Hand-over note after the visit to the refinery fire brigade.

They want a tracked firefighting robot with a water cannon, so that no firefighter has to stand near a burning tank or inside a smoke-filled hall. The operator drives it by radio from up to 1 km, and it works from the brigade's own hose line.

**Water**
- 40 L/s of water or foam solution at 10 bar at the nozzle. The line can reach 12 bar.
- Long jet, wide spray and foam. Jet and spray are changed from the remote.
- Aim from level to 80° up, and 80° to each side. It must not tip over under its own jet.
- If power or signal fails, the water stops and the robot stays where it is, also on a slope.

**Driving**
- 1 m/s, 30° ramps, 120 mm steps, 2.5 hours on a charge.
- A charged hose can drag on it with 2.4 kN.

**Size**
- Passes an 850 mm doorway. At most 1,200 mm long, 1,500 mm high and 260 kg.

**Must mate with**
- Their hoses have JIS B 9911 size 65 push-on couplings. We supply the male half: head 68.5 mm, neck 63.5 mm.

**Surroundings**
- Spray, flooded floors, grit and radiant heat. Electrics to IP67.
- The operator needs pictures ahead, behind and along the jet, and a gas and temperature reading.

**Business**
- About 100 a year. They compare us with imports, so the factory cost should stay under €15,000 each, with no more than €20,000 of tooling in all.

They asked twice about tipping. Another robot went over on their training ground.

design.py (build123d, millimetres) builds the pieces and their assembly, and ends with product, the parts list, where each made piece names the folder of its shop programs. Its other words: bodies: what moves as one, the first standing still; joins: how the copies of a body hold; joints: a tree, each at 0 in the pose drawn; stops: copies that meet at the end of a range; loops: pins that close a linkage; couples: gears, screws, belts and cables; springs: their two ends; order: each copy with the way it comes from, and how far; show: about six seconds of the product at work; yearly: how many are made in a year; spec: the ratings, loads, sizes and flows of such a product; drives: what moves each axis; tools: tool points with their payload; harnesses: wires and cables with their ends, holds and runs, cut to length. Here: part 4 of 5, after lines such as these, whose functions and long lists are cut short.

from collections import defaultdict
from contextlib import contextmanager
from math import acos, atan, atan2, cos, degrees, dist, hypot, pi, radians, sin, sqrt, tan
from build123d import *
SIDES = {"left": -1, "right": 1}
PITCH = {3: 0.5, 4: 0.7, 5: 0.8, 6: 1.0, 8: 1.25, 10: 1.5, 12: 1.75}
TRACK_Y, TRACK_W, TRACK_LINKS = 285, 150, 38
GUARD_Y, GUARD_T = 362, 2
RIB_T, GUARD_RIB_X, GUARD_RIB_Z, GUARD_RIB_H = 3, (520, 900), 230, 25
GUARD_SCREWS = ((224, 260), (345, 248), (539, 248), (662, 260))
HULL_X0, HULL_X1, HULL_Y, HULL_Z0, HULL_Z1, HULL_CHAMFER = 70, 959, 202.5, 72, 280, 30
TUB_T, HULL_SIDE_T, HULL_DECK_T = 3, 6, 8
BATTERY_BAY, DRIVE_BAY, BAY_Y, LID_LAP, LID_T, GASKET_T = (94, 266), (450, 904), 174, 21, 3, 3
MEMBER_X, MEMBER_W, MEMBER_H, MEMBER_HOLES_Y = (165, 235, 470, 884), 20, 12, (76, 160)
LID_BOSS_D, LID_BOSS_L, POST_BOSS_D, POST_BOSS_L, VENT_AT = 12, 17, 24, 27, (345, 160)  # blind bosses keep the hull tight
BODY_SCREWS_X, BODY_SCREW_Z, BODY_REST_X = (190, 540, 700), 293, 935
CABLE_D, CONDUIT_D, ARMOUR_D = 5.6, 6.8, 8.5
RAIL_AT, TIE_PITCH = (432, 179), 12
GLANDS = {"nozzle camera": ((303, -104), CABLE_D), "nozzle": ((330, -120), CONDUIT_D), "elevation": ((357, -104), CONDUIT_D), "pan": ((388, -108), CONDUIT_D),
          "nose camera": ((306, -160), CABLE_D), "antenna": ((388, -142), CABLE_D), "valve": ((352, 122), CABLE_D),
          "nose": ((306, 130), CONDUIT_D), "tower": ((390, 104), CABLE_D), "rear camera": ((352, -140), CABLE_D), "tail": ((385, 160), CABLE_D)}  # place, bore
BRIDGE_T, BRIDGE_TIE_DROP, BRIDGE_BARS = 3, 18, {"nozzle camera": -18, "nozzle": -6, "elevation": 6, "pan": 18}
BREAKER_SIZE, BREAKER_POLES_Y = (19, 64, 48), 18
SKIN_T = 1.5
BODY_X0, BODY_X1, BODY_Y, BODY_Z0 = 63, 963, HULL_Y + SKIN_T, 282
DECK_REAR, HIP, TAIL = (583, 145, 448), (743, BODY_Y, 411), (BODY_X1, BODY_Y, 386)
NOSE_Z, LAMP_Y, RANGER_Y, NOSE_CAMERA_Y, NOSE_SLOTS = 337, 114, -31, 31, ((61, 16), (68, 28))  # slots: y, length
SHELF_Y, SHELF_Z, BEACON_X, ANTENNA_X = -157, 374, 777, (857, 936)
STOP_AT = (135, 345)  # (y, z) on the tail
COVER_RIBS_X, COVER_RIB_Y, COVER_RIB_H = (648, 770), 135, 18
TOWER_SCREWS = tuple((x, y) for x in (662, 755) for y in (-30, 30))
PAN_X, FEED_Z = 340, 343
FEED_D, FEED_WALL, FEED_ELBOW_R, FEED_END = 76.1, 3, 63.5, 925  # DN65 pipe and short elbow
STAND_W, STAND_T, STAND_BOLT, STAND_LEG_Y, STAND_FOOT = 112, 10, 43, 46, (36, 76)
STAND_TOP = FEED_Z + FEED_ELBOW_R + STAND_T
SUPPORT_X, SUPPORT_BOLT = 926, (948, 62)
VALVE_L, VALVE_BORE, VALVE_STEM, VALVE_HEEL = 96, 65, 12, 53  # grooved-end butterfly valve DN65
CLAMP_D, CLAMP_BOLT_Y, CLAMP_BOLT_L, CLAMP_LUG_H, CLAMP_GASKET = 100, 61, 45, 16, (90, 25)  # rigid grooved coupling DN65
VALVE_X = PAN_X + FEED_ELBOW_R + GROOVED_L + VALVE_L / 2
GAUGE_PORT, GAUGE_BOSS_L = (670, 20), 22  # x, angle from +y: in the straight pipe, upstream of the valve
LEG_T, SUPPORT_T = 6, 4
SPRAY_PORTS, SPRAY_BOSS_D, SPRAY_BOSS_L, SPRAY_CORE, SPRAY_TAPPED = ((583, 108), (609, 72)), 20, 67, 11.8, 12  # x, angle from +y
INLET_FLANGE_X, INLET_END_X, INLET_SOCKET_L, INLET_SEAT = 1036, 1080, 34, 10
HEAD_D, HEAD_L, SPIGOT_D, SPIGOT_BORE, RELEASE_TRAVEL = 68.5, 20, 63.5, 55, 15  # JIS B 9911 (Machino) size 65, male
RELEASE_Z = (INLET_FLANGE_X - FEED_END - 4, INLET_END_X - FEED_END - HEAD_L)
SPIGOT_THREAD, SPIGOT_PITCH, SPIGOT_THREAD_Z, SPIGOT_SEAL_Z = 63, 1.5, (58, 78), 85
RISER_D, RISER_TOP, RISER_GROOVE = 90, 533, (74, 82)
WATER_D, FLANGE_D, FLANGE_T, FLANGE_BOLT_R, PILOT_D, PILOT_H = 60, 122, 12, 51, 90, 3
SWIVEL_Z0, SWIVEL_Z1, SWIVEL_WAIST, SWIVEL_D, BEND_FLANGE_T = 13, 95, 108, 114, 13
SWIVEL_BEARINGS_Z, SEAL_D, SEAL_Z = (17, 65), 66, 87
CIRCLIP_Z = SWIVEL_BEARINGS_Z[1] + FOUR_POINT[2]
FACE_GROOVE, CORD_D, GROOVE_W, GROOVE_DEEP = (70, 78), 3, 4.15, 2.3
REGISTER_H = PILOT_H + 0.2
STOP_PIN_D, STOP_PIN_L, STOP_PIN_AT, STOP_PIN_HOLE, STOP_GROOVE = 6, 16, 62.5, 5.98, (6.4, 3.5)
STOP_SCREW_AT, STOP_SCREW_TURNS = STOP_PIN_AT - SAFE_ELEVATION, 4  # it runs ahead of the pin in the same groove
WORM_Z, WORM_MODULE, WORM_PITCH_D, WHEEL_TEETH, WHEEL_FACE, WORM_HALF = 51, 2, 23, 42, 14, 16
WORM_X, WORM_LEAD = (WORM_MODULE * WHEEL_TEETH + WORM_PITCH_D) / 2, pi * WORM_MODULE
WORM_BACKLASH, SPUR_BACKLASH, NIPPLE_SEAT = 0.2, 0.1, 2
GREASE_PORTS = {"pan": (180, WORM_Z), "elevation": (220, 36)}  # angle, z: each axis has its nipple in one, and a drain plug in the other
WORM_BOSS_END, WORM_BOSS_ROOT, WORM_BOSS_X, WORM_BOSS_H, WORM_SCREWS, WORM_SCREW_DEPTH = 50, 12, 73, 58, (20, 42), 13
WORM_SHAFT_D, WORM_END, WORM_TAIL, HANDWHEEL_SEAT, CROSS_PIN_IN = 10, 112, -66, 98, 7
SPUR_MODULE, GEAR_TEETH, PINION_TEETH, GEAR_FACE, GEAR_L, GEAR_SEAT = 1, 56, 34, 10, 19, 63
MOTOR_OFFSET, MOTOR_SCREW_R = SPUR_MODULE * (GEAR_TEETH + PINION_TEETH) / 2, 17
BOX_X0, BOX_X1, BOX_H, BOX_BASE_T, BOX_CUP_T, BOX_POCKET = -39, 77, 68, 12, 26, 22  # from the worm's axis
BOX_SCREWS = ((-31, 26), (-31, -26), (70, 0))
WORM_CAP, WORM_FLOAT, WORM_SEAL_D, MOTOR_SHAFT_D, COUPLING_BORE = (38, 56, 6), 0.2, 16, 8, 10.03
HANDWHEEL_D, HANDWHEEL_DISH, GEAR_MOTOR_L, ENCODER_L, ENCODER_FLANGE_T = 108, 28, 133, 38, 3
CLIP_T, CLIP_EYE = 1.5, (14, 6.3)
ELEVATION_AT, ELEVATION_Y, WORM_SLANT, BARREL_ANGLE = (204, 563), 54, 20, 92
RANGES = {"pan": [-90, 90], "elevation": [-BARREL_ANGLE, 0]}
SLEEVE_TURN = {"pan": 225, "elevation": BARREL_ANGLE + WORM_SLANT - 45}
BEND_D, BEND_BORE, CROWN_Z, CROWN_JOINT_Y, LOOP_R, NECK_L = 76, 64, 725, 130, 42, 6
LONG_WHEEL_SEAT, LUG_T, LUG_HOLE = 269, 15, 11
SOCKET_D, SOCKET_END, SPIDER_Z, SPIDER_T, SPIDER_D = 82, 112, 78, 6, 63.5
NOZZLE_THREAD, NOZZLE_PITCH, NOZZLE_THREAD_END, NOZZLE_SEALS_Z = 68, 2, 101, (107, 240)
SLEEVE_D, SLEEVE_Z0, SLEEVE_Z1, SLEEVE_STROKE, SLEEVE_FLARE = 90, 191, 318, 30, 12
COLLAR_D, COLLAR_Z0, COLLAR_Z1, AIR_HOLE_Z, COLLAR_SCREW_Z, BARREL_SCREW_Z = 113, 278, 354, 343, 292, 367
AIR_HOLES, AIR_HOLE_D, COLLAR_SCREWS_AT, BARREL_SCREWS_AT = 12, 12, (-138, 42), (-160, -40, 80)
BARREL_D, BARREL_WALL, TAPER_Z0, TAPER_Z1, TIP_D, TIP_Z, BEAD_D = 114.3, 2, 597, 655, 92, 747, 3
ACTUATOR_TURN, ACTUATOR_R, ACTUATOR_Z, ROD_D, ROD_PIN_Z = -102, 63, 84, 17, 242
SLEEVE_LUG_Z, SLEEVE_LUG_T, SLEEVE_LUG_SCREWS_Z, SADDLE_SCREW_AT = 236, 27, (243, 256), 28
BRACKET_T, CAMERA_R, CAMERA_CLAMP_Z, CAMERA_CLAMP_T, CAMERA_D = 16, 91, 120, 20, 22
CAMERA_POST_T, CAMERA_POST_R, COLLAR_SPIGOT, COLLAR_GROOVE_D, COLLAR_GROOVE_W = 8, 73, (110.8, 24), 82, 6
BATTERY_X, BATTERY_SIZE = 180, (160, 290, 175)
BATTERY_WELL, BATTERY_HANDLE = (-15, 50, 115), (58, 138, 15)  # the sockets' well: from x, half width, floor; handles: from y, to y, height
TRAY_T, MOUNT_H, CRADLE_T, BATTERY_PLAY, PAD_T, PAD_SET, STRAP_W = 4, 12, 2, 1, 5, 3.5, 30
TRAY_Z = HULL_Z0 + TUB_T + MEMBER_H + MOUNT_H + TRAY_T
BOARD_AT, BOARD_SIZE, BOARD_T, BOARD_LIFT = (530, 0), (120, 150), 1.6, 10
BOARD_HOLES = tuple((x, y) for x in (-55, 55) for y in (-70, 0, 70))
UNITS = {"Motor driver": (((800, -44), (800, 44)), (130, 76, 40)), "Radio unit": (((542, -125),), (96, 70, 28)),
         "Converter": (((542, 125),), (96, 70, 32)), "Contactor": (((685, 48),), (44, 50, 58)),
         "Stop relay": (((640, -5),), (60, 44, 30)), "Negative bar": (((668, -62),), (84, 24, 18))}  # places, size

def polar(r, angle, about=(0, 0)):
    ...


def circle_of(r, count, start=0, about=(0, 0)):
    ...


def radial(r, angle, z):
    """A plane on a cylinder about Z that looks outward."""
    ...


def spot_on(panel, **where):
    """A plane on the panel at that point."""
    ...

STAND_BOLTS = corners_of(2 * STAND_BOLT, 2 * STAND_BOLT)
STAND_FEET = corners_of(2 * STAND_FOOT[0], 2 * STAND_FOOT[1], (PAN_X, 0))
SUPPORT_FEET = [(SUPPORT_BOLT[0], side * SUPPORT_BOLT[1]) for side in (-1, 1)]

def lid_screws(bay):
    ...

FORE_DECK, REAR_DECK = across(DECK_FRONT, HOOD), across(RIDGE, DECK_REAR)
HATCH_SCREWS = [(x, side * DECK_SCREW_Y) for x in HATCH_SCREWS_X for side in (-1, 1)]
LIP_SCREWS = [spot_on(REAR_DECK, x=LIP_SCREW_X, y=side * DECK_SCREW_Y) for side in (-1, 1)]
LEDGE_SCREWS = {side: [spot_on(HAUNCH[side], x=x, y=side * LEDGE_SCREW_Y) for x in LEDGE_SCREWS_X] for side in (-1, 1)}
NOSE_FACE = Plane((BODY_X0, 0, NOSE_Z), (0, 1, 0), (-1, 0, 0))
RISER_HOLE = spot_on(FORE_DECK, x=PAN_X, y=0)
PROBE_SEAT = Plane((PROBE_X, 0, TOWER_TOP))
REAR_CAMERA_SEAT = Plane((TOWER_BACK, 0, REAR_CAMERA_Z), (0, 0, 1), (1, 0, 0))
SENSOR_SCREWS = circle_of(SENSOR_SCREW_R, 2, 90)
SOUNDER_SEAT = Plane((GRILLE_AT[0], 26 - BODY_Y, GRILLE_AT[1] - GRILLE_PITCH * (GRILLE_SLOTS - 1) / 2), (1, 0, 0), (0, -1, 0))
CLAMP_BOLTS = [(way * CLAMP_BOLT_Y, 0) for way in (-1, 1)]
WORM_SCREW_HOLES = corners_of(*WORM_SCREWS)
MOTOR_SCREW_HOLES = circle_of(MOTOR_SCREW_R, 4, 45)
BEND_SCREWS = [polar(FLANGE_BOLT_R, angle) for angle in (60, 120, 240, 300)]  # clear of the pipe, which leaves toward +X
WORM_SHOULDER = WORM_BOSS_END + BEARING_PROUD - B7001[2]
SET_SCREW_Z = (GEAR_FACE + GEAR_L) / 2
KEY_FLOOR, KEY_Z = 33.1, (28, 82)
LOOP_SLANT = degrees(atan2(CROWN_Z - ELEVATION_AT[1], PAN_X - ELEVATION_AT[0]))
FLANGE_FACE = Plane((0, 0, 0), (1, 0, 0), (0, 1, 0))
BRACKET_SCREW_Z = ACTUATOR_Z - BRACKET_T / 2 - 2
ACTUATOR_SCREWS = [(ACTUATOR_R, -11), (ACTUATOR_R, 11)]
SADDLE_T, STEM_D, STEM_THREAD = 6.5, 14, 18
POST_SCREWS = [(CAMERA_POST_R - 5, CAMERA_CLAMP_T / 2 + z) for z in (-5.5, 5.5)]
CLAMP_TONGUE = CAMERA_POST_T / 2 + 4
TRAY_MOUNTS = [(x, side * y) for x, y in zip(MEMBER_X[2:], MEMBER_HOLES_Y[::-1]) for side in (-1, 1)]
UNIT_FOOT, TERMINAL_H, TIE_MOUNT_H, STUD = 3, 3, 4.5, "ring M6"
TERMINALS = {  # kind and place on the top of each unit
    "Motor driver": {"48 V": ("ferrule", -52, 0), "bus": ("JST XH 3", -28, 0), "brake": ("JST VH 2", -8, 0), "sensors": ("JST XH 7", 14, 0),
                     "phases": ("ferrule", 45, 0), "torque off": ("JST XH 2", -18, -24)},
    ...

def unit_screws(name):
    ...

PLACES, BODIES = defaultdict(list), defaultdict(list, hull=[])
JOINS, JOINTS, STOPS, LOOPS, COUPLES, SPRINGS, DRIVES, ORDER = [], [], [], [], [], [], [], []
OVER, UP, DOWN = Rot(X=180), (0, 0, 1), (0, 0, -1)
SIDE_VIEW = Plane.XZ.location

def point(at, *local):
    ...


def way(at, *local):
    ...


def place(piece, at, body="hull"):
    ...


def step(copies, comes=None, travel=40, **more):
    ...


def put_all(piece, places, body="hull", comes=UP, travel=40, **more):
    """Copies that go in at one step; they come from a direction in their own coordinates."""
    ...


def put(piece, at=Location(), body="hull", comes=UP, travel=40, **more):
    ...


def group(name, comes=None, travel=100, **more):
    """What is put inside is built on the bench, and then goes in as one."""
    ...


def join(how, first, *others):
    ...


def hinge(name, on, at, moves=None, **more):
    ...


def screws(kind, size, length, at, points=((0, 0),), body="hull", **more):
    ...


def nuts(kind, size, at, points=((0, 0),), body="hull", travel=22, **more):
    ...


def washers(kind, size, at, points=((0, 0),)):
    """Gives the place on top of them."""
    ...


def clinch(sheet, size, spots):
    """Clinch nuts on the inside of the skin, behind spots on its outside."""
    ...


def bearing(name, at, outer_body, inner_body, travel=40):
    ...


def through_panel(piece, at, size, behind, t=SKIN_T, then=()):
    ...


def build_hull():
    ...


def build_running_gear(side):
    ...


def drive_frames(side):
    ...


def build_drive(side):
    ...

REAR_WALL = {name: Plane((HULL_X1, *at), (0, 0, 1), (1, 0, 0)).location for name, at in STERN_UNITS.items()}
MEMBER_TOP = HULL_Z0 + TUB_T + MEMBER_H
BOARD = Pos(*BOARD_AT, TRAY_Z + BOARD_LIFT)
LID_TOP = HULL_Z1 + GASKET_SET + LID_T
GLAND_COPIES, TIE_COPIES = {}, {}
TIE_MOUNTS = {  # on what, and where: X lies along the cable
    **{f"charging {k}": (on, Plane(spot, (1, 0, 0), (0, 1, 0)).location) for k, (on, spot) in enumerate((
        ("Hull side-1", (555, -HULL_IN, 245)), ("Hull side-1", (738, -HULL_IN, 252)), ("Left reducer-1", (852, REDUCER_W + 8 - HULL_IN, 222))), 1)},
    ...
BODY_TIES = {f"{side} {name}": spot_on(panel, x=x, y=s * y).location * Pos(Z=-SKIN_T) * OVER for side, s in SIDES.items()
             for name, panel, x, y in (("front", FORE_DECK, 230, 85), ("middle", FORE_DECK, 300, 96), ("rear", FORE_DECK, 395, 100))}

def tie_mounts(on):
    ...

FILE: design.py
def build_electrics():
    tie_mounts("Hull side-1")
    tie_mounts("Left reducer-1")
    put("Battery", Pos(BATTERY_X, 0, MEMBER_TOP + CRADLE_T), travel=230)
    for x in MEMBER_X[:2]:
        with group(f"strap at {x}", UP, 230):
            at = Pos(x, 0, MEMBER_TOP) * Rot(Z=90)
            join("glue", put("Battery strap", at), put("Battery pad", at * Pos(Z=CRADLE_T + BATTERY_SIZE[2]), comes=DOWN))  # self-adhesive
        screws("Cap screw", 6, 12, Pos(x, 0, MEMBER_TOP + 2), [(0, side * MEMBER_HOLES_Y[1]) for side in (-1, 1)])
    for name in ("Main breaker", "Auxiliary breaker"):
        put(name, REAR_WALL[name], comes=None, path=[[-95, 0, 0], [0, 0, 120]])
        put("Panel nut M16", REAR_WALL[name])
    through_panel("Charge socket", REAR_WALL["Charge socket"], 22, 25, TUB_T, [[-60, 0, 0], [0, 0, 120]])
    put_all("Rubber mount", [Pos(*p, MEMBER_TOP) for p in TRAY_MOUNTS], travel=220)
    with group("tray", UP, 220):
        put("Electronics tray", Pos(Z=TRAY_Z - TRAY_T))
        put_all("Board spacer", [BOARD * Pos(*p, -BOARD_LIFT) for p in BOARD_HOLES])
        put("Control board", BOARD)
        screws("Cap screw", 3, 6, BOARD * Pos(Z=BOARD_T), BOARD_HOLES)
        for name, (spots, _) in UNITS.items():
            for spot in spots:
                put(name, Pos(*spot, TRAY_Z))
                screws("Button screw", 4, 8, Pos(*spot, TRAY_Z + UNIT_FOOT), unit_screws(name))
    screws("Cap screw", 6, 10, Pos(Z=TRAY_Z), TRAY_MOUNTS)
    for name, (spot, bore) in GLANDS.items():
        GLAND_COPIES[name] = put("Conduit gland" if bore == CONDUIT_D else "Cable gland", Pos(*spot, HULL_Z1))
    put("Membrane vent", Pos(*VENT_AT, HULL_Z1))


def close_hull():
    for name, bay, aside in (("Battery", BATTERY_BAY, -250), ("Drive", DRIVE_BAY, 550)):
        off = [[0, 0, 15], [aside / 50, 0, 0], [0, 0, 15], [aside, 0, 0], [0, 0, 120]]
        join("glue", "Hull deck-1", put(f"{name} lid gasket", Pos(Z=HULL_Z1), path=off))  # self-adhesive
        cover = put(f"{name} lid", Pos(Z=LID_TOP - LID_T), path=off)
        for x, y in lid_screws(bay):
            screws("Cap screw", 6, 12, Pos(x, y, LID_TOP), path=off)
        tie_mounts(cover)


FEED = Plane((0, 0, FEED_Z), (0, 1, 0), (1, 0, 0)).location
VALVE_SEAT, RISER_FOOT = FEED * Pos(Z=VALVE_X), Pos(PAN_X, 0, STAND_TOP)
VALVE_OUTLET, VALVE_INLET = (VALVE_SEAT * Pos(Z=way * VALVE_L / 2) for way in (-1, 1))


def on_feed_pipe(x, angle):
    return FEED * radial(FEED_D / 2 - 5, angle, x).location


GAUGE_SEAT = on_feed_pipe(*GAUGE_PORT) * Pos(Z=GAUGE_BOSS_L + 2)  # its boss ends flush with the pipe's bore


def open_coupling(at):
    """The lower half with its bolts."""
    return [put("Coupling half", at * Rot(Z=180), comes=(0, 1, 0), travel=60),
            *put_all("Coupling bolt", [at * Rot(X=90) * Pos(*p, CLAMP_LUG_H) for p in CLAMP_BOLTS], travel=80)]


def close_coupling(at, nipple, gasket):
    join("clamp", put("Coupling half", at, comes=(0, 1, 0), travel=60), nipple, "Water valve-1", gasket)
    nuts("Lock nut", 10, at * Rot(X=-90) * Pos(Z=CLAMP_LUG_H), CLAMP_BOLTS, path=[[0, 0, 40], [150, 0, 100]])


def build_stand():
    with group("stand", UP):
        elbow = put("Feed elbow", Plane((PAN_X + FEED_ELBOW_R, 0, FEED_Z + FEED_ELBOW_R), (-1, 0, 0), (0, -1, 0)).location)
        flange = put("Stand flange", Pos(PAN_X, 0, STAND_TOP - STAND_T))
        join("weld", elbow, flange, put("Grooved nipple", VALVE_OUTLET * OVER, comes=DOWN))  # TIG with purge
        join("weld", flange, *put_all("Stand leg", [Pos(PAN_X, s * STAND_LEG_Y, HULL_Z1) * Rot(Z=90 * s) for s in (-1, 1)], comes=DOWN, travel=140))
        join("weld", flange, put("Cable bridge", Pos(PAN_X, -STAND_W / 2, STAND_TOP) * SIDE_VIEW))
    nuts("Lock nut", 8, washers("Washer", 8, Pos(Z=HULL_Z1 + LEG_T), STAND_FEET), STAND_FEET)


def build_feed_pipe():
    """It lifts out with the valve, after one coupling and two nuts, to free the drive lid.

    Two nozzles ahead of the valve stand in the deck, and throw a water curtain over the whole robot while the hose is charged.
    The valve is either wide open or shut: the pump sets the pressure. The sensor upstream reads it before the valve opens, and never
    reads less than the nozzle gets. Under SAFE_ELEVATION the controller opens the valve, or lowers the barrel, only within JET_BAR.
    The valve shuts on tilt, on the stop button, and without power or commands.
    """
    inlet, back = FEED * Pos(Z=FEED_END), -CLAMP_GASKET[1] / 2 - 0.5
    with group("open coupling", path=[[0, 0, -3.5], [80, 0, 0], [60, 0, 130]]):
        gasket, cradle = put("Coupling gasket", VALVE_OUTLET), open_coupling(VALVE_OUTLET)
    with group("feed pipe", UP, 130, aside={gasket: [back, 0, 0], **{copy: [back, 0, -5] for copy in cradle}}):
        tube = put("Feed pipe", FEED)
        socket = put("Inlet socket", inlet)
        join("weld", tube, socket, put("Grooved nipple", VALVE_INLET, comes=DOWN))  # TIG with purge
        join("weld", socket, put("Pipe support", Pos(SUPPORT_X, 0, HULL_Z1), comes=DOWN, travel=60))
        ports = [on_feed_pipe(*port) for port in SPRAY_PORTS]
        for port in ports:
            join("weld", tube, put("Spray boss", port))
        join("weld", tube, put("Gauge boss", GAUGE_SEAT * Pos(Z=-GAUGE_BOSS_L)))
        for port in ports:
            put("Cooling nozzle", port * Pos(Z=SPRAY_BOSS_L))  # with thread sealant
        put("Pressure sensor", GAUGE_SEAT)
        seal = put("Coupling gasket", VALVE_INLET, comes=DOWN)
        by = [place("Water valve", VALVE_SEAT), place("Valve disc", VALVE_SEAT, "valve")]
        step(by, (-1, 0, 0))
        open_coupling(VALVE_INLET)
        close_coupling(VALVE_INLET, "Grooved nipple-2", seal)
        put("Inlet washer", inlet * Pos(Z=INLET_SEAT))
        nipple = put("Inlet nipple", inlet)  # on PTFE tape, which parts it from the stainless socket
        put("O-ring 63x3", inlet * Pos(Z=SPIGOT_SEAL_Z))
        with group("hose coupling", way(FEED), 50):
            spigot, ring = put("Inlet coupling", inlet), put("Release ring", inlet, "release ring", DOWN, 90)
    JOINTS.append({"name": "release", "type": "slide", "on": "hull", "moves": "release ring", "at": point(inlet, 0, 0, sum(RELEASE_Z) / 2),
                   "axis": way(FEED), "range": [-RELEASE_TRAVEL, 0], "holds_by": "hand"})
    STOPS.extend({"joint": "release", "at": at, "between": [ring, stop]} for at, stop in ((0, spigot), (-RELEASE_TRAVEL, nipple)))
    hinge("valve", "hull", VALVE_SEAT * Plane.YZ.location, range=[0, 90])
    DRIVES.append({"joint": "valve", "by": by, "rated": 30, "peak": 35, "speed": 6})
    close_coupling(VALVE_OUTLET, "Grooved nipple-1", gasket)
    tie_mounts("Water valve-1")
    nuts("Lock nut", 8, washers("Washer", 8, Pos(Z=HULL_Z1 + SUPPORT_T), SUPPORT_FEET), SUPPORT_FEET)


NOSE_UNITS = (("Headlamp", -LAMP_Y, 48, 40), ("Headlamp", LAMP_Y, 48, 40), ("Range sensor", RANGER_Y, 30, 45), ("Nose camera", NOSE_CAMERA_Y, 22, 35))
STOP_SEAT = Plane((BODY_X1, *STOP_AT), (0, 0, 1), (1, 0, 0)).location


def build_body():
    """It slides on from the front, past the riser, so that battery, board and drives are reached with the monitor in place."""
    with group("body", (-1, 0, 0), 1000):
        deck = put("Body deck")
        walls = {}
        for side, s in SIDES.items():  # MIG, ground flush
            cheek, shoulder, walls[s] = (put(f"{side.title()} {piece}", comes=(0, s, 0.3)) for piece in ("cheek", "shoulder", "body side"))
            join("weld", deck, cheek, shoulder, walls[s])
            join("weld", shoulder, cheek, walls[s])
        clinch(deck, 5, [Pos(*p, DECK_REAR[2]) for p in HATCH_SCREWS] + [spot.location for spot in LIP_SCREWS])
        for s, wall in walls.items():
            clinch(wall, 5, [spot.location for spot in LEDGE_SCREWS[s]])
        join("weld", walls[-1], put("Antenna shelf", comes=(0, 1, 0)), put("Sounder bracket", SOUNDER_SEAT.location, comes=DOWN))
        TIE_COPIES.update(zip(BODY_TIES, put_all("Tie bridge", list(BODY_TIES.values()), travel=15)))
        join("weld", deck, *[TIE_COPIES[name] for name in BODY_TIES])
        join("glue", deck, put("Edge trim", RISER_HOLE.location, comes=None, path=[[0, 70, 0], [0, 0, 30]]))  # pushed on over contact adhesive
        for piece, y, size, behind in NOSE_UNITS:
            through_panel(piece, NOSE_FACE.location * Pos(y, 0), size, behind)
        through_panel("Sounder", SOUNDER_SEAT.location * Pos(Z=-SKIN_T) * OVER, 22, 16, then=[[0, 0, -100]])
        through_panel("Beacon", Pos(BEACON_X, SHELF_Y, SHELF_Z), 22, 18)
        for x in ANTENNA_X:
            through_panel("Antenna socket", Pos(x, SHELF_Y, SHELF_Z), 16, 14)
    for s in SIDES.values():
        screws("Button screw", 6, 8, Plane((0, s * BODY_Y, BODY_SCREW_Z), (1, 0, 0), (0, s, 0)).location, [(x, 0) for x in BODY_SCREWS_X])


def build_tower():
    spots = [spot_on(REAR_DECK, x=x, y=y).location for x, y in TOWER_SCREWS]
    with group("tower", UP, 200):
        back = put("Tower back")
        clinch(back, 5, [spot * Pos(Z=SKIN_T) * OVER for spot in spots])
        clinch(back, 4, [REAR_CAMERA_SEAT.location * Pos(*p) for p in SENSOR_SCREWS])
        with group("tower front", UP):
            front = put("Tower front")
            clinch(front, 4, [PROBE_SEAT.location * Pos(*p) for p in SENSOR_SCREWS])
        walls = [put(f"{side.title()} tower side", comes=(0, s, 0)) for side, s in SIDES.items()]
        join("weld", back, front, *walls)
        join("weld", front, *walls)
        with group("rear cover", DOWN):
            cover = put("Rear cover")
            seats = [spot_on(REAR_DECK, x=x, y=0).location * Plane.YZ.location * OVER for x in COVER_RIBS_X]
            join("weld", cover, put("Body tail", comes=DOWN), *put_all("Cover rib", seats, comes=(0, 1, 0)))
            through_panel("Stop button", STOP_SEAT, 22, 40)
        for spot in spots:
            screws("Button screw", 5, 10, spot * OVER)
    for piece, seat, flange, kind in (("Gas probe", PROBE_SEAT, 4, "Hex bolt"), ("Rear camera", REAR_CAMERA_SEAT, 8, "Button screw")):
        put(piece, seat.location)
        screws(kind, 4, flange + 4, seat.location * Pos(Z=flange), SENSOR_SCREWS)
    for spot in LIP_SCREWS + LEDGE_SCREWS[-1] + LEDGE_SCREWS[1]:
        screws("Button screw", 5, 10, spot.offset(SKIN_T).location)
    put("Deck hatch", Pos(Z=DECK_REAR[2]))
    screws("Button screw", 5, 10, Pos(Z=DECK_REAR[2] + SKIN_T), HATCH_SCREWS)


def upright(angle):
    """The direction in XZ at an angle above +X."""
    return cos(radians(angle)), 0, sin(radians(angle))


def on_elevation_axis(y):
    return ELEVATION_AT[0], y, ELEVATION_AT[1]


SWIVELS = {"pan": Pos(PAN_X, 0, RISER_TOP), "elevation": Plane(on_elevation_axis(ELEVATION_Y), upright(90 + WORM_SLANT), (0, 1, 0)).location}
BOX_SIDE = {"pan": -1, "elevation": 1}
WORMS = {axis: SWIVELS[axis] * Plane((WORM_X, 0, WORM_Z), (1, 0, 0), (0, BOX_SIDE[axis], 0)).location for axis in SWIVELS}
BARREL = Plane(on_elevation_axis(0), upright(90 - BARREL_ANGLE), upright(180 - BARREL_ANGLE)).location
NOZZLE = BARREL * Rot(Z=ACTUATOR_TURN)
ACTUATOR_SEAT = NOZZLE * Pos(ACTUATOR_R, 0, ACTUATOR_Z)
CAMERA_CLAMP = BARREL * Rot(Z=180) * Pos(Z=CAMERA_CLAMP_Z)
CLIP_SCREW = WORM_SCREW_HOLES[1]
CONDUIT_CLIP = WORMS["elevation"] * OVER * Pos(*CLIP_SCREW, WORM_BOSS_END + WORM_CAP[2] + ENCODER_FLANGE_T)


def worm_turn(axis):
    return -BOX_SIDE[axis] * WHEEL_TEETH * SLEEVE_TURN[axis] % 360


def build_swivel(axis, inner):
    """The housing and its drive ride on the turret; sleeve and worm wheel belong to the inner body."""
    at, drive, worm, motor = SWIVELS[axis], WORMS[axis], f"{axis} worm", f"{axis} motor"
    core = at * Rot(Z=SLEEVE_TURN[axis])
    sleeve = put("Swivel sleeve", core, inner)
    dowel = put("Stop pin", core * Pos(*polar(FLANGE_BOLT_R, STOP_PIN_AT)), inner, DOWN)
    join("press", sleeve, dowel)
    put("O-ring 71x3", core * Pos(Z=GROOVE_DEEP / 2 - PILOT_H), inner, DOWN)
    if axis == "elevation":
        with group("outlet", (0, -1, 0)):
            elbow = put("Outlet elbow", Plane(on_elevation_axis(ELEVATION_Y), way(BARREL), way(BARREL, 1, 0, 0)).location, inner)
            join("weld", elbow, put("Camera post", CAMERA_CLAMP * Pos(Y=CAMERA_POST_T / 2) * SIDE_VIEW, inner, (1, 0, 0)))
    else:
        with group("riser", DOWN):
            join("weld", put("Riser", RISER_FOOT), put("Riser foot", RISER_FOOT, comes=DOWN))
            put("O-ring 75x3", RISER_FOOT * Pos(Z=GROOVE_DEEP / 2), comes=DOWN)
    # Flange faces and threads are set in isolating paste; the pan's screws stand out under the riser's flange.
    screws("Cap screw", 6, 25 if axis == "pan" else 16, core * Pos(Z=FLANGE_T - 6.5), circle_of(FLANGE_BOLT_R, 4), inner)
    housing = put("Swivel housing", at, "turret", travel=90)
    STOPS.extend({"joint": axis, "at": angle, "between": [dowel, housing]} for angle in RANGES[axis])
    bearing("Swivel", at * Pos(Z=SWIVEL_BEARINGS_Z[0]), "turret", inner, 85)
    wheel = put("Worm wheel", core * Pos(Z=WORM_Z), inner, travel=75)
    put("Worm wheel top", core * Pos(Z=WORM_Z) * OVER, inner, DOWN, 50)
    put("Key 6x4x36", core * radial(KEY_FLOOR, 180, KEY_Z[0]).location, inner, (1, 0, 0), 60)
    bearing("Swivel", at * Pos(Z=SWIVEL_BEARINGS_Z[1]), "turret", inner)
    put("Circlip", core * Pos(Z=CIRCLIP_Z), inner)
    with group(f"{axis} seal", way(at), 30):
        put("Seal carrier", at, "turret")
        put("O-ring 65x3", at * Pos(Z=SEAL_Z), "turret")
        put("O-ring 71x3", at * Pos(Z=SWIVEL_Z1 + REGISTER_H - GROOVE_DEEP / 2), "turret")
    shaft = drive * Rot(Z=180 + worm_turn(axis))
    screw = place("Worm", shaft, worm)
    step([screw], way(drive), 125, lead=WORM_LEAD, at=point(drive))
    for end in (drive, drive * OVER):
        bearing("Worm", end * Pos(Z=WORM_SHOULDER), "turret", worm, 75)
    far = drive * OVER * Pos(Z=WORM_BOSS_END)
    put("Worm cap", far, "turret")
    far *= Pos(Z=WORM_CAP[2])
    step([place("Encoder", far, "turret"), place("Encoder hub", shaft * OVER * Pos(Z=WORM_BOSS_END + WORM_CAP[2]), worm)], way(far))
    clipped = axis == "elevation"
    screws("Cap screw", 5, 20, far * Pos(Z=ENCODER_FLANGE_T), [p for p in WORM_SCREW_HOLES if not (clipped and p == CLIP_SCREW)], "turret")
    if clipped:
        put("Conduit clip", CONDUIT_CLIP, "turret")
        screws("Cap screw", 5, 20, CONDUIT_CLIP * Pos(Z=CLIP_T), body="turret")
    base = drive * Pos(Z=WORM_BOSS_END)
    spindle = base * Pos(X=MOTOR_OFFSET) * Rot(Z=(180 - worm_turn(axis) * GEAR_TEETH) / PINION_TEETH % (360 / PINION_TEETH))
    with group(f"{axis} motor", way(drive), 150):
        put("Gear box base", base, "turret")
        by = [place("Gear motor", base * Pos(X=MOTOR_OFFSET), "turret"), place("Gear motor shaft", spindle, motor)]
        step(by, way(drive, *DOWN))
        screws("Cap screw", 4, 16, base * Pos(MOTOR_OFFSET, 0, BOX_BASE_T - 4.5), MOTOR_SCREW_HOLES, "turret")
    screws("Cap screw", 5, 16, base * Pos(Z=BOX_BASE_T - 5.5), WORM_SCREW_HOLES, "turret")
    gears = []
    for piece, seat, body, flat in (("Motor pinion", spindle * Pos(Z=GEAR_SEAT - WORM_BOSS_END), motor, 3.5), ("Worm gear", shaft * Pos(Z=GEAR_SEAT), worm, 4)):
        gears.append(put(piece, seat, body, travel=55))
        screws("Set screw", 5, 8, seat * radial(flat + 8, 0, SET_SCREW_Z).location, body=body)
    cover = base * Pos(Z=BOX_BASE_T)  # base, cover and worm cap are closed with flange sealant, which is not drawn
    join("press", put("Gear box cover", cover, "turret", travel=55), put("Worm seal", cover * Pos(Z=BOX_POCKET), "turret"))
    screws("Cap screw", 4, 25, cover * Pos(Z=BOX_CUP_T - 6), BOX_SCREWS, "turret")
    for user, port in GREASE_PORTS.items():
        seat = at * radial(SWIVEL_WAIST / 2 - NIPPLE_SEAT, *port).location
        if user == axis:
            put("Grease nipple", seat, "turret")
        else:
            screws("Button screw", 6, 6, seat, body="turret")
    hinge(worm, "turret", drive)
    hinge(motor, "turret", spindle)
    hand = BOX_SIDE[axis] * (1 if inner == "hull" else -1)
    COUPLES.append({"follows": worm, "drive": axis, "ratio": hand * WHEEL_TEETH, "between": [screw, wheel]})
    COUPLES.append({"follows": motor, "drive": worm, "ratio": -GEAR_TEETH / PINION_TEETH, "between": gears})
    DRIVES.append({"joint": axis, "by": by, "rated": 70, "peak": 110, "speed": 9})


def cross_pin(at, length, body, *through):
    join("press", put(f"Spring pin 3x{length}", at * Rot(Y=90), body, travel=26), *through)


def fit_handwheel(axis, seat, shaft):
    at, body = WORMS[axis] * Rot(Z=worm_turn(axis)) * Pos(Z=seat), f"{axis} worm"
    cross_pin(at * Pos(Z=CROSS_PIN_IN), 24, body, put("Handwheel", at * Rot(Z=-90), body), shaft)

def fit_stop_screw():
    """Screwed home, its point ends the barrel's way down at SAFE_ELEVATION, under motor and handwheel alike."""
    at = SWIVELS["elevation"] * Pos(*polar(FLANGE_BOLT_R, SLEEVE_TURN["elevation"] + STOP_SCREW_AT)) * OVER
    put("Stop screw", at, "stop screw", travel=30)
    JOINTS.append({"name": "stop screw", "type": "screw", "on": "barrel", "moves": "stop screw", "at": point(at), "axis": way(at),
                   "pitch": PITCH[8], "range": [0, 360 * (FLANGE_T + 0.5) / PITCH[8]], "comes_out": True})


def build_nozzle():
    with group("baffle stem", way(BARREL), 60):
        put("Baffle stem", NOZZLE, "barrel")
        put("Spider", NOZZLE * Pos(Z=SPIDER_Z), "barrel", DOWN)
        nuts("Lock nut", 10, NOZZLE * Pos(Z=SPIDER_Z) * OVER, body="barrel")
    with group("nozzle body", way(BARREL), 230):
        put("Nozzle body", NOZZLE, "barrel")
        for z, comes in zip(NOZZLE_SEALS_Z, (DOWN, UP)):
            put("O-ring 65x3", NOZZLE * Pos(Z=z), "barrel", comes, 50)
    put("Baffle", NOZZLE, "barrel")  # with thread lock
    put("Camera clamp", CAMERA_CLAMP, "barrel", (1, 0, 0))
    screws("Cap screw", 4, 12, CAMERA_CLAMP * Pos(Y=CLAMP_TONGUE) * SIDE_VIEW * OVER, [(r, -z) for r, z in POST_SCREWS], "barrel")
    beside = CAMERA_CLAMP * Pos(Z=CAMERA_CLAMP_T / 2) * Plane.XZ.location
    put("Nozzle camera", CAMERA_CLAMP * Pos(CAMERA_R, 0, CAMERA_CLAMP_T / 2), "barrel", travel=50)
    screws("Set screw", 5, 8, beside * Pos(CAMERA_R, 0, 10.95 + 8), body="barrel")
    put("Actuator bracket", NOZZLE * Pos(Z=ACTUATOR_Z - BRACKET_T), "barrel", (1, 0, 0))
    for turn in (-SADDLE_SCREW_AT, SADDLE_SCREW_AT):
        screws("Cap screw", 5, 12, NOZZLE * radial(SOCKET_D / 2 + SADDLE_T, turn, BRACKET_SCREW_Z).location, body="barrel")
    by = [place("Spray actuator", ACTUATOR_SEAT, "barrel"), place("Actuator rod", ACTUATOR_SEAT, "sleeve")]
    step(by, way(NOZZLE, 1, 0, 0))
    screws("Cap screw", 4, 25, NOZZLE * Pos(Z=ACTUATOR_Z - BRACKET_T) * OVER, ACTUATOR_SCREWS, "barrel")
    with group("spray sleeve", way(BARREL), 130):
        put("Spray sleeve", NOZZLE, "sleeve")
        put("Sleeve lug", NOZZLE * Pos(Z=SLEEVE_LUG_Z), "sleeve", (1, 0, 0))
        for turn in (-SADDLE_SCREW_AT, SADDLE_SCREW_AT):
            screws("Cap screw", 4, 12, NOZZLE * radial(SLEEVE_D / 2 + SADDLE_T, turn, 0).location, [(z, 0) for z in SLEEVE_LUG_SCREWS_Z], "sleeve")
    screws("Cap screw", 5, 30, NOZZLE * radial(ACTUATOR_R + 14, 0, ROD_PIN_Z).location, body="sleeve")
    JOINTS.append({"name": "spray", "type": "slide", "on": "barrel", "moves": "sleeve", "at": point(BARREL, 0, 0, NOZZLE_SEALS_Z[1]),
                   "axis": way(BARREL), "range": [-SLEEVE_STROKE, 0]})
    DRIVES.append({"joint": "spray", "by": by, "rated": 500, "peak": 600, "speed": 6})


def build_monitor():
    """The controller halts a degree short of the stop pins, which end the travel by hand; the worms hold any setting."""
    hinge("pan", "hull", SWIVELS["pan"] * Pos(Z=WORM_Z), "turret", range=RANGES["pan"])
    hinge("elevation", "turret", SWIVELS["elevation"] * Pos(Z=WORM_Z), "barrel", range=RANGES["elevation"],
          after={"stop screw": 360 * STOP_SCREW_TURNS})
    bends = {"pan": Plane((PAN_X, 0, RISER_TOP + SWIVEL_Z1), (0, 1, 0), (1, 0, 0)).location,
             "elevation": Plane(on_elevation_axis(ELEVATION_Y + SWIVEL_Z1), upright(LOOP_SLANT), upright(LOOP_SLANT + 90)).location}
    with group("monitor", UP):
        bend = put("Return bend", bends["pan"], "turret")
        lug = Plane((PAN_X, ELEVATION_Y + WORM_Z + LUG_T / 2, CROWN_Z), upright(WORM_SLANT), (0, -1, 0)).location
        # TIG, on a jig that holds both flanges by their registers and bolt holes; the lug is drilled on it, in line with the worm
        join("weld", bend, put("Return loop", bends["elevation"], "turret", (0, 1, 0)), put("Shaft lug", lug, "turret", (1, -0.6, 0)))
        for axis, inner, aside in (("elevation", "barrel", -150), ("pan", "hull", 150)):
            with group(f"{axis} swivel", path=[way(SWIVELS[axis], 0, 0, -6), [aside, 0, -150]]):
                build_swivel(axis, inner)
            screws("Cap screw", 6, 25, bends[axis] * FLANGE_FACE.offset(BEND_FLANGE_T).location, BEND_SCREWS, "turret")
            if axis == "elevation":
                at, body = WORMS[axis] * Rot(Z=worm_turn(axis)), "elevation worm"
                sleeve = put("Shaft coupling", at * Pos(Z=WORM_END), body, None, path=[way(at, 0, 0, 20), [50, 0, -100]])
                shaft = put("Handwheel shaft", at, body, travel=150)
                cross_pin(at * Pos(Z=WORM_END - CROSS_PIN_IN), 16, body, sleeve, "Worm-1")
                cross_pin(at * Pos(Z=WORM_END + CROSS_PIN_IN + 1), 16, body, sleeve, shaft)
                fit_handwheel(axis, LONG_WHEEL_SEAT, shaft)
        fit_handwheel("pan", HANDWHEEL_SEAT, "Worm-2")
        fit_stop_screw()
        build_nozzle()
    for x, y in STAND_BOLTS:  # faces and threads in isolating paste
        screws("Hex bolt", 8, 20, RISER_FOOT * Pos(x, y, STAND_T), path=[[0, 0, 22], [x, y, 0]])


def build_foam_barrel():
    with group("foam barrel", way(BARREL)):
        tip = put("Barrel tip", BARREL * Pos(Z=TIP_Z) * OVER, "sleeve")
        join("weld", tip, put("Foam barrel", BARREL, "sleeve", DOWN), put("Barrel bead", BARREL * Pos(Z=TIP_Z - BEAD_D / 2), "sleeve"))  # TIG, polished
        put("Foam collar", BARREL, "sleeve", DOWN)
        for angle in BARREL_SCREWS_AT:
            screws("Button screw", 5, 10, BARREL * radial(BARREL_D / 2, angle, BARREL_SCREW_Z).location, body="sleeve")
    for angle in COLLAR_SCREWS_AT:
        screws("Cap screw", 5, 16, BARREL * radial(COLLAR_GROOVE_D / 2 + 16, angle, COLLAR_SCREW_Z).location, body="sleeve")


def fit_track_and_guard(side):
    s = SIDES[side]
    # The track is endless: it is levered on from the side, with the idler run back and the outer discs off, and then tensioned.
    put("Track", Pos(Y=s * TRACK_Y) * SIDE_VIEW, comes=None, in_place="wound")
    with group(f"{side} guard", (0, s, 0)):
        guard = put("Side guard", Pos(Y=s * GUARD_Y + GUARD_T * (s > 0)) * SIDE_VIEW)
        join("weld", guard, put("Guard rib", Pos(0, s * GUARD_Y, GUARD_RIB_Z) * Rot(X=90 + 90 * s) * Pos(Z=-RIB_T / 2), comes=(0, 1, 0)))
    put_all("Guard screw", [Plane((x, s * (GUARD_Y + GUARD_T), z), (1, 0, 0), (0, s, 0)).location for x, z in GUARD_SCREWS])


build_hull()
for side in SIDES:
    build_running_gear(side)
for side in SIDES:
    build_drive(side)
build_electrics()
LAST_IN_HULL = ORDER[-1]["put"][0]
build_stand()
build_monitor()
close_hull()
build_feed_pipe()
build_body()
build_tower()
build_foam_barrel()
for side in SIDES:
    fit_track_and_guard(side)
put("Antenna", Pos(ANTENNA_X[0], SHELF_Y, SHELF_Z + 14))
put("Dust cap", Pos(ANTENNA_X[1], SHELF_Y, SHELF_Z + 14))  # a spare socket, for versions with a second radio


def copies(piece, shape):
    return [at * shape for at in PLACES[piece]]


# ---------------------------------------------------------------- wiring; inside the covers

BOARD_SOCKETS = {  # family, place of pin 1 on the board, nets from pin 1 on; no two take the same plug
    "supply": ("Mini-Fit", (26, 64), ("+24V_IN", "GND", "+24V_IN", "GND")),
    "pan": ("Micro-Fit", (-45, -14), ("PAN_AUX", "CANH", None, "PAN_A", "GND", "CANL", None, "PAN_B")),
    "elevation": ("Micro-Fit", (-48, -34), ("ELEVATION_AUX", "CANH", None, None, "ELEVATION_A", "GND", "CANL", None, None, "ELEVATION_B")),
    "nozzle": ("Micro-Fit", (-42, -54), ("SPRAY_REF", "SPRAY", "NOZZLE_A", "GND", None, "NOZZLE_B")),
    "nose": ("Micro-Fit", (-49, 56), ("NOSE_AUX", "RANGE", None, None, "LEFT_LAMP", "RIGHT_LAMP", "GND", None, None, None, "LAMP-", "LAMP-")),
    "tower": ("JST XH", (-48, 14), ("TOWER_AUX", "GND", "CANH", "CANL")),
    "tail": ("JST XH", (-48, 33), ("LOOP", "STOP", "TAIL_AUX", "BEACON", "TAIL_AUX", "SOUNDER")),
    "contactor": ("JST XH", (47, 16), ("STOP", "COIL")),
    "drivers": ("JST XH", (46, -13), ("BUS_A", "BUS_B", "GND")),
    "radio": ("JST XH", (20, -62), ("TX", "RX", "GND", None, None)),
    "valve": ("Micro-Fit", (-21, 32), ("VALVE_AUX", "CANH", "GND", "CANL")),
}

# Rails
#   48 V, 47 A rated, 78 A at the greatest pull, 95 A for five seconds: battery, 80 A breaker, which is the main switch, contactor (16 mm2 silicone),
#     both motor drivers (10 mm2 silicone). The battery guards its own lead to the breaker, and is charged in place, through the stern's socket.
#   48 V, 6 A: from the contactor's input (10 mm2 silicone) through the 10 A breaker to the converter. Both breakers are reset from outside.
#   24 V, 10 A: converter, limited to 12 A, to the control board on two wires and contacts a pole; from there the H-bridges, and self-resetting
#     fuses: one for each lamp, one for the stop loop and one for each lead that leaves the hull (the AUX nets).
#     No fault outside the hull blows a fuse in it.
#   12 V, 1 A: converter to the radio, which feeds the three cameras. 3.3 V is made on the control board.
# Loads
#   Track motors, their Hall sensors and brakes: motor drivers, "drive" harnesses; their RS-485 bus stays inside the hull.
#   Pan and elevation motors: H-bridges; their encoders: AUX and CAN; harnesses "Pan" and "Elevation".
#   Spray actuator and its potentiometer: H-bridge and ADC, "Nozzle". Lamps and range sensor: "Nose" and "Body". Gas probe: CAN, "Tower".
#   Water valve: CAN, "Valve"; its actuator reads the pressure sensor.
#   Stop button, beacon, sounder: "Tail". The button lies in the coils of contactor and stop relay. The relay opens each brake's own lead and each
#     driver's torque-off loop: the brakes close even while the motors run downhill, and no motor pumps up the drivers' supply.
#   The same loop feeds the water valve and opens the gates before the three H-bridges, so all shut whatever the controller does.
# Sleeved bundles are potted where they pass their glands, so that no water creeps in between the wires.
HARNESSES = []
AFT, FORE, LEFT, RIGHT = (1, 0, 0), (-1, 0, 0), (0, -1, 0), (0, 1, 0)
IN_HULL = {"valve": (96, 135, 155), "nose camera": (-156, 95, 190), "antenna": (-144, 115, 135), "rear camera": (-120, 95, 155),
           "nozzle camera": (-96, 95, 195), "nozzle": (-72, 92, 178), "elevation": (-48, 90, 165), "pan": (-24, 90, 168), "tower": (24, 95, 165),
           "tail": (48, 95, 190), "nose": (72, 92, 203)}  # place on the rail, lengths from the plug to there and on to the gland
COLOURS = {"TOWER_AUX": "brown", "VALVE_AUX": "brown", "GND": "blue", "CANH": "white", "CANL": "green", "BUS_A": "white", "BUS_B": "green"}


def end(on, by, at, out, **more):
    return {"on": on, "by": by, "at": list(at), "out": list(out), **more}


def on_board(socket, **more):
    return {"board": "Control board-1", "ref": f"J{list(BOARD_SOCKETS).index(socket) + 1}", **more}


def pins_of(socket, net):
    return [str(k) for k, name in enumerate(BOARD_SOCKETS[socket][2], 1) if name == net]


def terminal(unit, name, out=UP, copy=1, **more):
    """The end on a stud or in a socket of a unit on the tray."""
    (x, y), (by, dx, dy) = UNITS[unit][0][copy - 1], TERMINALS[unit][name]
    at = x + dx, y + dy, TRAY_Z + UNITS[unit][1][2] + TERMINAL_H
    return end(f"{unit}-{copy}", by, at, out, row=UP if by == STUD else RIGHT, **more)


def on_rail(y, d):
    return {"tie": "Cable rail-1", "at": [RAIL_AT[0], y, RAIL_AT[1] + BRIDGE_T + d / 2], "along": AFT}


def hull_holds(name):
    spot, bore = GLANDS[name]
    return {"rail": on_rail(IN_HULL[name][0], bore), "gland": {"by": GLAND_COPIES[name], "at": [*spot, HULL_Z1 + 9], "along": UP}}


def tied(name, d):
    at = BODY_TIES[name] if name in BODY_TIES else TIE_MOUNTS[name][1]
    return {"tie": TIE_COPIES[name], "at": point(at, 0, 0, TIE_MOUNT_H + d / 2 + 0.2), "along": way(at, *AFT)}


def on_bridge(name):  # stainless ties
    d = ARMOUR_D if GLANDS[name][1] == CONDUIT_D else CABLE_D
    return {"tie": "Cable bridge-1", "along": UP,
            "at": [PAN_X + BRIDGE_BARS[name], -STAND_W / 2 - BRIDGE_T - d / 2 - 0.2, STAND_TOP - BRIDGE_TIE_DROP]}


def out_of_hull(name):
    return IN_HULL[name][1], "rail", IN_HULL[name][2], "gland"


def harness(name, ends, runs, wires=(), cables=(), holds=None, after=LAST_IN_HULL):
    HARNESSES.append({"name": name, "after": after, "ends": ends, "holds": holds or {}, "runs": runs, "wires": list(wires),
                      "cables": list(cables)})


def link(name, a, b, via, *wires, **holds):
    """Wires (net, size, amps) from one end to another, pin to pin."""
    harness(name, {"a": a, "b": b}, [["a", *via, "b"]], [[net, f"a.{k}", f"b.{k}", size, amps] for k, (net, size, amps) in enumerate(wires, 1)],
            holds=holds)


def wire_supply():
    red, black = "16 mm2 silicone red", "16 mm2 silicone black"
    on_pack = lambda by, y: end("Battery-1", by, (BATTERY_X + BATTERY_WELL[0], y, MEMBER_TOP + CRADLE_T + BATTERY_WELL[2] + 18), AFT, row=RIGHT)
    behind = lambda unit, depth, by, y=0, **more: end(f"{unit}-1", by, point(REAR_WALL[unit], 0, -y, -depth), FORE, row=RIGHT, **more)
    pole = lambda unit, side: behind(f"{unit} breaker", TUB_T + BREAKER_SIZE[2], "ferrule", side * BREAKER_POLES_Y)
    harness("Battery", {"pack": on_pack("SB175", 12), "in": pole("Main", -1), "bar": terminal("Negative bar", "battery", FORE)},
            [["pack", 228, "t1", 145, [520, -15, 205], "y", 380, [680, -8, 245], [800, 10, 235], "in"], ["y", 107, "bar"]],
            [["PACK+", "pack.2", "in.1", red, 78], ["0V", "pack.1", "bar.1", black, 78]],
            holds={"t1": on_rail(0, 15.2), "y": {"at": [560, -30, 195], "along": AFT}})
    link("Main feed", pole("Main", 1), terminal("Contactor", "in", AFT), [215, [790, 62, 205]], ("+48V", red, 78))
    link("Charging", on_pack("XT60", -34), behind("Charge socket", 25, "solder", pitch=8),
         [278, [275, -38, 218], "rail", 190, "t1", 190, "t2", 175, "t3", 110], ("CHARGE+", "2.5 mm2 red", 12), ("CHARGE-", "2.5 mm2 black", 12),
         rail=on_rail(-84, 7.3), **{f"t{k}": tied(f"charging {k}", 7.3) for k in (1, 2, 3)})
    link("Auxiliary feed", terminal("Contactor", "feed", RIGHT), pole("Auxiliary", 1), [295, [690, 88, 215], [790, 65, 250]], ("+48V", "10 mm2 silicone red", 6))
    harness("Converter", {"breaker": pole("Auxiliary", -1), "bar": terminal("Negative bar", "converter", RIGHT), "in": terminal("Converter", "48 V")},
            [["in", 130, [595, 75, 205], "y", 330, [690, 15, 250], "breaker"], ["y", 165, [620, -35, 180], "bar"]],
            [["AUX48", "breaker.1", "in.1", "1.5 mm2 red", 6], ["0V", "bar.1", "in.2", "1.5 mm2 black", 6]],
            holds={"y": {"at": [605, 35, 200], "along": LEFT}})
    link("Board supply", terminal("Converter", "24 V"), on_board("supply"), [120, [550, 95, 185]],
         *[("+24V_IN", "AWG16 red", 6), ("GND", "AWG16 black", 6)] * 2)
    link("Radio supply", terminal("Converter", "12 V"), terminal("Radio unit", "12 V"), [280, [525, 90, 175], [560, -90, 170]],
         ("+12V", "AWG20 yellow", 1), ("GND", "AWG20 black", 1))
    coil = lambda amps: (("STOP", "AWG22 orange", amps), ("COIL", "AWG22 violet", amps))
    relay = lambda name: terminal("Stop relay", name, keyed="not needed, as both sockets lie across the coil")
    link("Relay coil", on_board("contactor"), relay("loop"), [110, [595, 10, 175]], *coil(0.17))
    link("Contactor coil", relay("contactor"), terminal("Contactor", "coil"), [125, [650, 22, 200]], *coil(0.13))
    link("Radio link", on_board("radio"), terminal("Radio unit", "serial", keyed="coloured housing"), [85, [555, -85, 160]],
         ("TX", "AWG24 yellow", 0.01), ("RX", "AWG24 grey", 0.01), ("GND", "AWG24 blue", 0.01))


def wire_drives():
    bus = BOARD_SOCKETS["drivers"][2]
    harness("Driver bus", {"ctl": on_board("drivers"), **{side: terminal("Motor driver", "bus", copy=k, keyed="by length") for k, side in enumerate(SIDES, 1)}},
            [{"via": ["ctl", 255, [660, -35, 185], "left"], "cover": "twisted"}, {"via": ["left", 120, [775, 20, 175], "right"], "cover": "twisted"}],
            [[net, f"{a}.{k}", f"{b}.{k}", f"AWG26 {COLOURS[net]}", 0.05] for k, net in enumerate(bus, 1) for a, b in (("ctl", "left"), ("left", "right"))])
    harness("Driver supply", {"plus": terminal("Contactor", "out", LEFT), "bar": terminal("Negative bar", "drivers", RIGHT),
                              **{side: terminal("Motor driver", "48 V", copy=k, pitch=11) for k, side in enumerate(SIDES, 1)}},
            [["plus", 47, "y", 115, [740, -35, 215], "left"], ["bar", 85, "y"], ["y", 120, [740, 15, 215], "right"]],
            [[net, f"{stud}.1", f"{side}.{k}", f"10 mm2 silicone {colour}", 39] for side in SIDES
             for k, (net, stud, colour) in enumerate((("DRIVE+", "plus", "red"), ("0V", "bar", "black")), 1)],
            holds={"y": {"at": [705, -12, 190], "along": [0.5, 0, 1]}})
    for k, (side, s) in enumerate(SIDES.items(), 1):
        x, y, z = point(drive_frames(side)[1])
        lead = lambda unit, back, r, pitch: end(f"{unit}-{k}", "lead", (x - back, y, z + r), UP, row=AFT, pitch=pitch)
        socket = lambda name: terminal("Motor driver", name, copy=k, keyed="by length")
        link(f"{side.title()} drive phases", lead("Drive motor", 35, 45, 6), terminal("Motor driver", "phases", copy=k, pitch=11), [200, [815, s * 95, 240]],
             *[(f"{side.upper()}_{phase}", f"AWG10 silicone {colour}", 39) for phase, colour in zip("UVW", ("yellow", "green", "blue"))])
        harness(f"{side.title()} drive brake",
                {"brake": lead("Drive brake", 201, 43, 3), "driver": socket("brake"), "off": socket("torque off"),
                 "relay": terminal("Stop relay", side, keyed="not needed, as both sockets have like contacts")},
                [["brake", 145, "y"], ["relay", 100, "y"], ["y", 130, "driver"], ["y", 125, "off"]],
                [[f"{side.upper()}_{net}", a, b, f"AWG22 {colour}", amps] for net, a, b, colour, amps in (
                    ("RELEASE", "driver.1", "relay.1", "orange", 0.42), ("BRAKE+", "relay.2", "brake.1", "red", 0.42),
                    ("BRAKE-", "driver.2", "brake.2", "black", 0.42), ("STO_FEED", "off.1", "relay.3", "yellow", 0.02),
                    ("STO", "relay.4", "off.2", "white", 0.02))],
                holds={"y": {"at": [700, s * 45, 215], "along": AFT}})
        cores = zip(("5V", "0V", "HALL_U", "HALL_V", "HALL_W", "A", "B"), ("red", "black", "yellow", "green", "blue", "white", "grey"))
        harness(f"{side.title()} drive sensors", {"a": lead("Drive motor", 170, 45, 1.2), "b": socket("sensors")}, [["a", 280, [735, s * 100, 255], "b"]],
                cables=[{"kind": "7x0.14 screened cable", "d": 4.8, "from": "a", "to": "b",
                         "cores": [[f"{side.upper()}_{net}", str(n), str(n), colour, 0.05] for n, (net, colour) in enumerate(cores, 1)]}])


def video_cable(name, start):
    signal = name.upper().replace(" ", "_")
    cores = [[net, str(k), str(k), colour, 0.1]
             for k, (net, colour) in enumerate((("+12V", "brown"), (f"{signal}+", "white"), ("GND", "blue"), (f"{signal}-", "black")), 1)]
    return {"kind": "2x2x0.14 twisted pair robot cable", "d": 5, "from": start, "to": "camera", "cores": cores}


def camera_cable(name, plug, via, holds):
    harness(name.capitalize(), {"radio": terminal("Radio unit", name, fitted_in_place=True, keyed="coloured housings"), "camera": plug},
            [["radio", *via, "camera"]], holds={**hull_holds(name), **holds}, cables=[video_cable(name, "radio")])


def wire_monitor():
    """Flexible stainless conduits rise through the deck beside the riser; their loops take up the pan and the elevation."""
    def conduit(name, rising, *loop):
        return [{"via": ["ctl", *out_of_hull(name), rising, "bridge"], "cover": "sleeve"}, {"via": ["bridge", *loop], "cover": "grey stainless conduit 6"}]

    def wires(name, plug, *cores):
        return [[net, f"ctl.{pins_of(name, net)[0]}", f"{plug}.{k}", f"0.5 mm2 silicone flex {colour}", amps] for net, k, colour, amps in cores]

    runs = {"elevation": [conduit("elevation", 125, 475, [320, -62, 455], [272, 0, 447], [240, 90, 442], [175, 140, 458], [145, 141, 520], "tie"),
                          ["tie", 66, "motor"], ["tie", 120, [108, 162, 625], "encoder"]],
            "pan": [conduit("pan", 130, 300, [383, -105, 473], [426, -110, 500], [450, -55, 535], "tie"),
                    ["tie", 80, "motor"], ["tie", 130, "encoder"]]}
    ties = {"elevation": {"by": "Conduit clip-1", "at": point(CONDUIT_CLIP, 0, *CLIP_EYE), "along": way(CONDUIT_CLIP, *AFT)},
            "pan": {"tie": "Gear motor-2", "at": point(WORMS["pan"], *polar(24 + CONDUIT_D / 2, -70, (MOTOR_OFFSET, 0)), -8), "along": RIGHT}}
    for k, (axis, (loop, *tails)) in enumerate(runs.items(), 1):
        at, out = WORMS[axis], way(WORMS[axis], *LEFT)
        exits = [way(at, *local) for local in {"pan": (UP, UP), "elevation": (FORE, AFT)}[axis]]
        ends = {"ctl": on_board(axis, fitted_in_place=True),
                "motor": end(f"Gear motor-{k}", "M8 3", point(at, MOTOR_OFFSET, -24, WORM_BOSS_END - GEAR_MOTOR_L + 10), out, exit=exits[0]),
                "encoder": end(f"Encoder-{k}", "M8 4", point(at, 0, -18, 9 - WORM_BOSS_END - WORM_CAP[2] - ENCODER_L), out, exit=exits[1])}
        pair = [[net, pins_of(axis, net)[0], str(n), COLOURS[net], 0.05] for n, net in ((2, "CANH"), (4, "CANL"))]
        harness(axis.title(), ends, [*loop, *[{"via": tail, "cover": "sleeve"} for tail in tails]],
                wires(axis, "motor", (f"{axis.upper()}_A", 1, "red", 1.9), (f"{axis.upper()}_B", 3, "black", 1.9))
                + wires(axis, "encoder", (f"{axis.upper()}_AUX", 1, "brown", 0.05), ("GND", 3, "blue", 0.05)),
                [{"kind": "2x0.14 twisted pair robot cable", "d": 2.2, "from": "ctl", "to": "encoder", "cores": pair}],
                {**hull_holds(axis), "bridge": on_bridge(axis), "tie": ties[axis]})
    plug = end("Spray actuator-1", "M8 5", point(ACTUATOR_SEAT, 0, -50, 9), way(ACTUATOR_SEAT, *LEFT), exit=way(ACTUATOR_SEAT, *DOWN))
    harness("Nozzle", {"ctl": on_board("nozzle", fitted_in_place=True), "actuator": plug},
            conduit("nozzle", 135, 435, [305, -85, 470], [253, -115, 490], [180, -115, 515], [135, -75, 564], "actuator"),
            wires("nozzle", "actuator", ("NOZZLE_A", 1, "red", 0.85), ("NOZZLE_B", 2, "black", 0.85), ("SPRAY_REF", 3, "brown", 0.01),
                  ("SPRAY", 4, "white", 0.01), ("GND", 5, "blue", 0.01)), holds={**hull_holds("nozzle"), "bridge": on_bridge("nozzle")})
    camera_cable("nozzle camera", end("Nozzle camera-1", "M8 4", point(CAMERA_CLAMP, CAMERA_R, 0, CAMERA_CLAMP_T / 2 - 32), way(CAMERA_CLAMP, *DOWN)),
                 [*out_of_hull("nozzle camera"), 125, "bridge", 455, [300, -72, 458], [262, -85, 471], [187, -85, 466], [138, -55, 478],
                  [118, -15, 529]], {"bridge": on_bridge("nozzle camera")})


def sleeved(*runs):
    return [{"via": list(run), "cover": "sleeve"} for run in runs]


def wire_nose():
    """The nose's leads stay in the body, plugged and tied on the bench. Two unlike plug pairs under the deck hatch part them from the hull's.
    Lamps, range sensor and camera each have a plug of their own kind."""
    def in_nose(k, copy, by, **more):
        piece, y, _, behind = NOSE_UNITS[k]
        return end(f"{piece}-{copy}", by, (BODY_X0 + behind, y, NOSE_Z), AFT, **more)

    def ties(side, d):
        return {name: tied(f"{side} {name}", d) for name in ("front", "middle", "rear")}

    lamps, video = {"by": "Deutsch 8", "at": [462, 0, 420], "row": AFT}, {"by": "M12 4", "at": [512, 0, 420]}
    cores = [*[(net, which, f"{side}.{n}", 0.75, colour, 2.1) for k, side in enumerate(SIDES)
               for net, which, n, colour in ((f"{side.upper()}_LAMP", 0, 1, "red"), ("LAMP-", k, 3, "black"))],
             ("NOSE_AUX", 0, "range.1", 0.5, "brown", 0.03), ("GND", 0, "range.3", 0.5, "blue", 0.03), ("RANGE", 0, "range.4", 0.5, "grey", 0.01)]
    harness("Nose", {"ctl": on_board("nose", fitted_in_place=True), "pair": {**lamps, "out": RIGHT, "mates": "Body.pair", "after": "@body"}},
            sleeved(("ctl", *out_of_hull("nose"), 240, [320, 150, 360], [400, 178, 378], "tie", 170, "pair")),
            [[net, f"ctl.{pins_of('nose', net)[which]}", f"pair.{k}", f"{size} mm2 silicone {colour}", amps]
             for k, (net, which, _, size, colour, amps) in enumerate(cores, 1)], holds={**hull_holds("nose"), "tie": tied("nose", 8)})
    harness("Body", {"pair": {**lamps, "out": LEFT, "mates": "Nose.pair", "after": "@body"}, "range": in_nose(2, 1, "M8 3"),
                     **{side: in_nose(k, k + 1, "M12 4", keyed="not needed, as the lamps are alike") for k, side in enumerate(SIDES)}},
            sleeved(("pair", 135, "rear", 100, "middle", 75, "front", 140, "left"), ("front", 95, "y", 190, "right"), ("y", 65, "range")),
            [[net, f"pair.{k}", to, f"{size} mm2 silicone {colour}", amps] for k, (net, _, to, size, colour, amps) in enumerate(cores, 1)],
            holds={**ties("left", 8), "y": {"at": [185, -45, 365], "along": [-0.3, 1, -0.6]}}, after="Antenna socket-2")
    camera_cable("nose camera", {**video, "out": LEFT, "mates": "Body camera.pair", "after": "@body"},
                 [*out_of_hull("nose camera"), 230, [350, -170, 352], "tie", 250, [525, -140, 360]], {"tie": tied("nose camera", 5.3)})
    harness("Body camera", {"pair": {**video, "out": RIGHT, "mates": "Nose camera.camera", "after": "@body"}, "camera": in_nose(3, 1, "M8 4")},
            [["pair", 190, [480, 105, 428], "rear", 100, "middle", 75, "front", 160, "camera"]], holds=ties("right", 5.3),
            cables=[video_cable("nose camera", "pair")], after="Antenna socket-2")
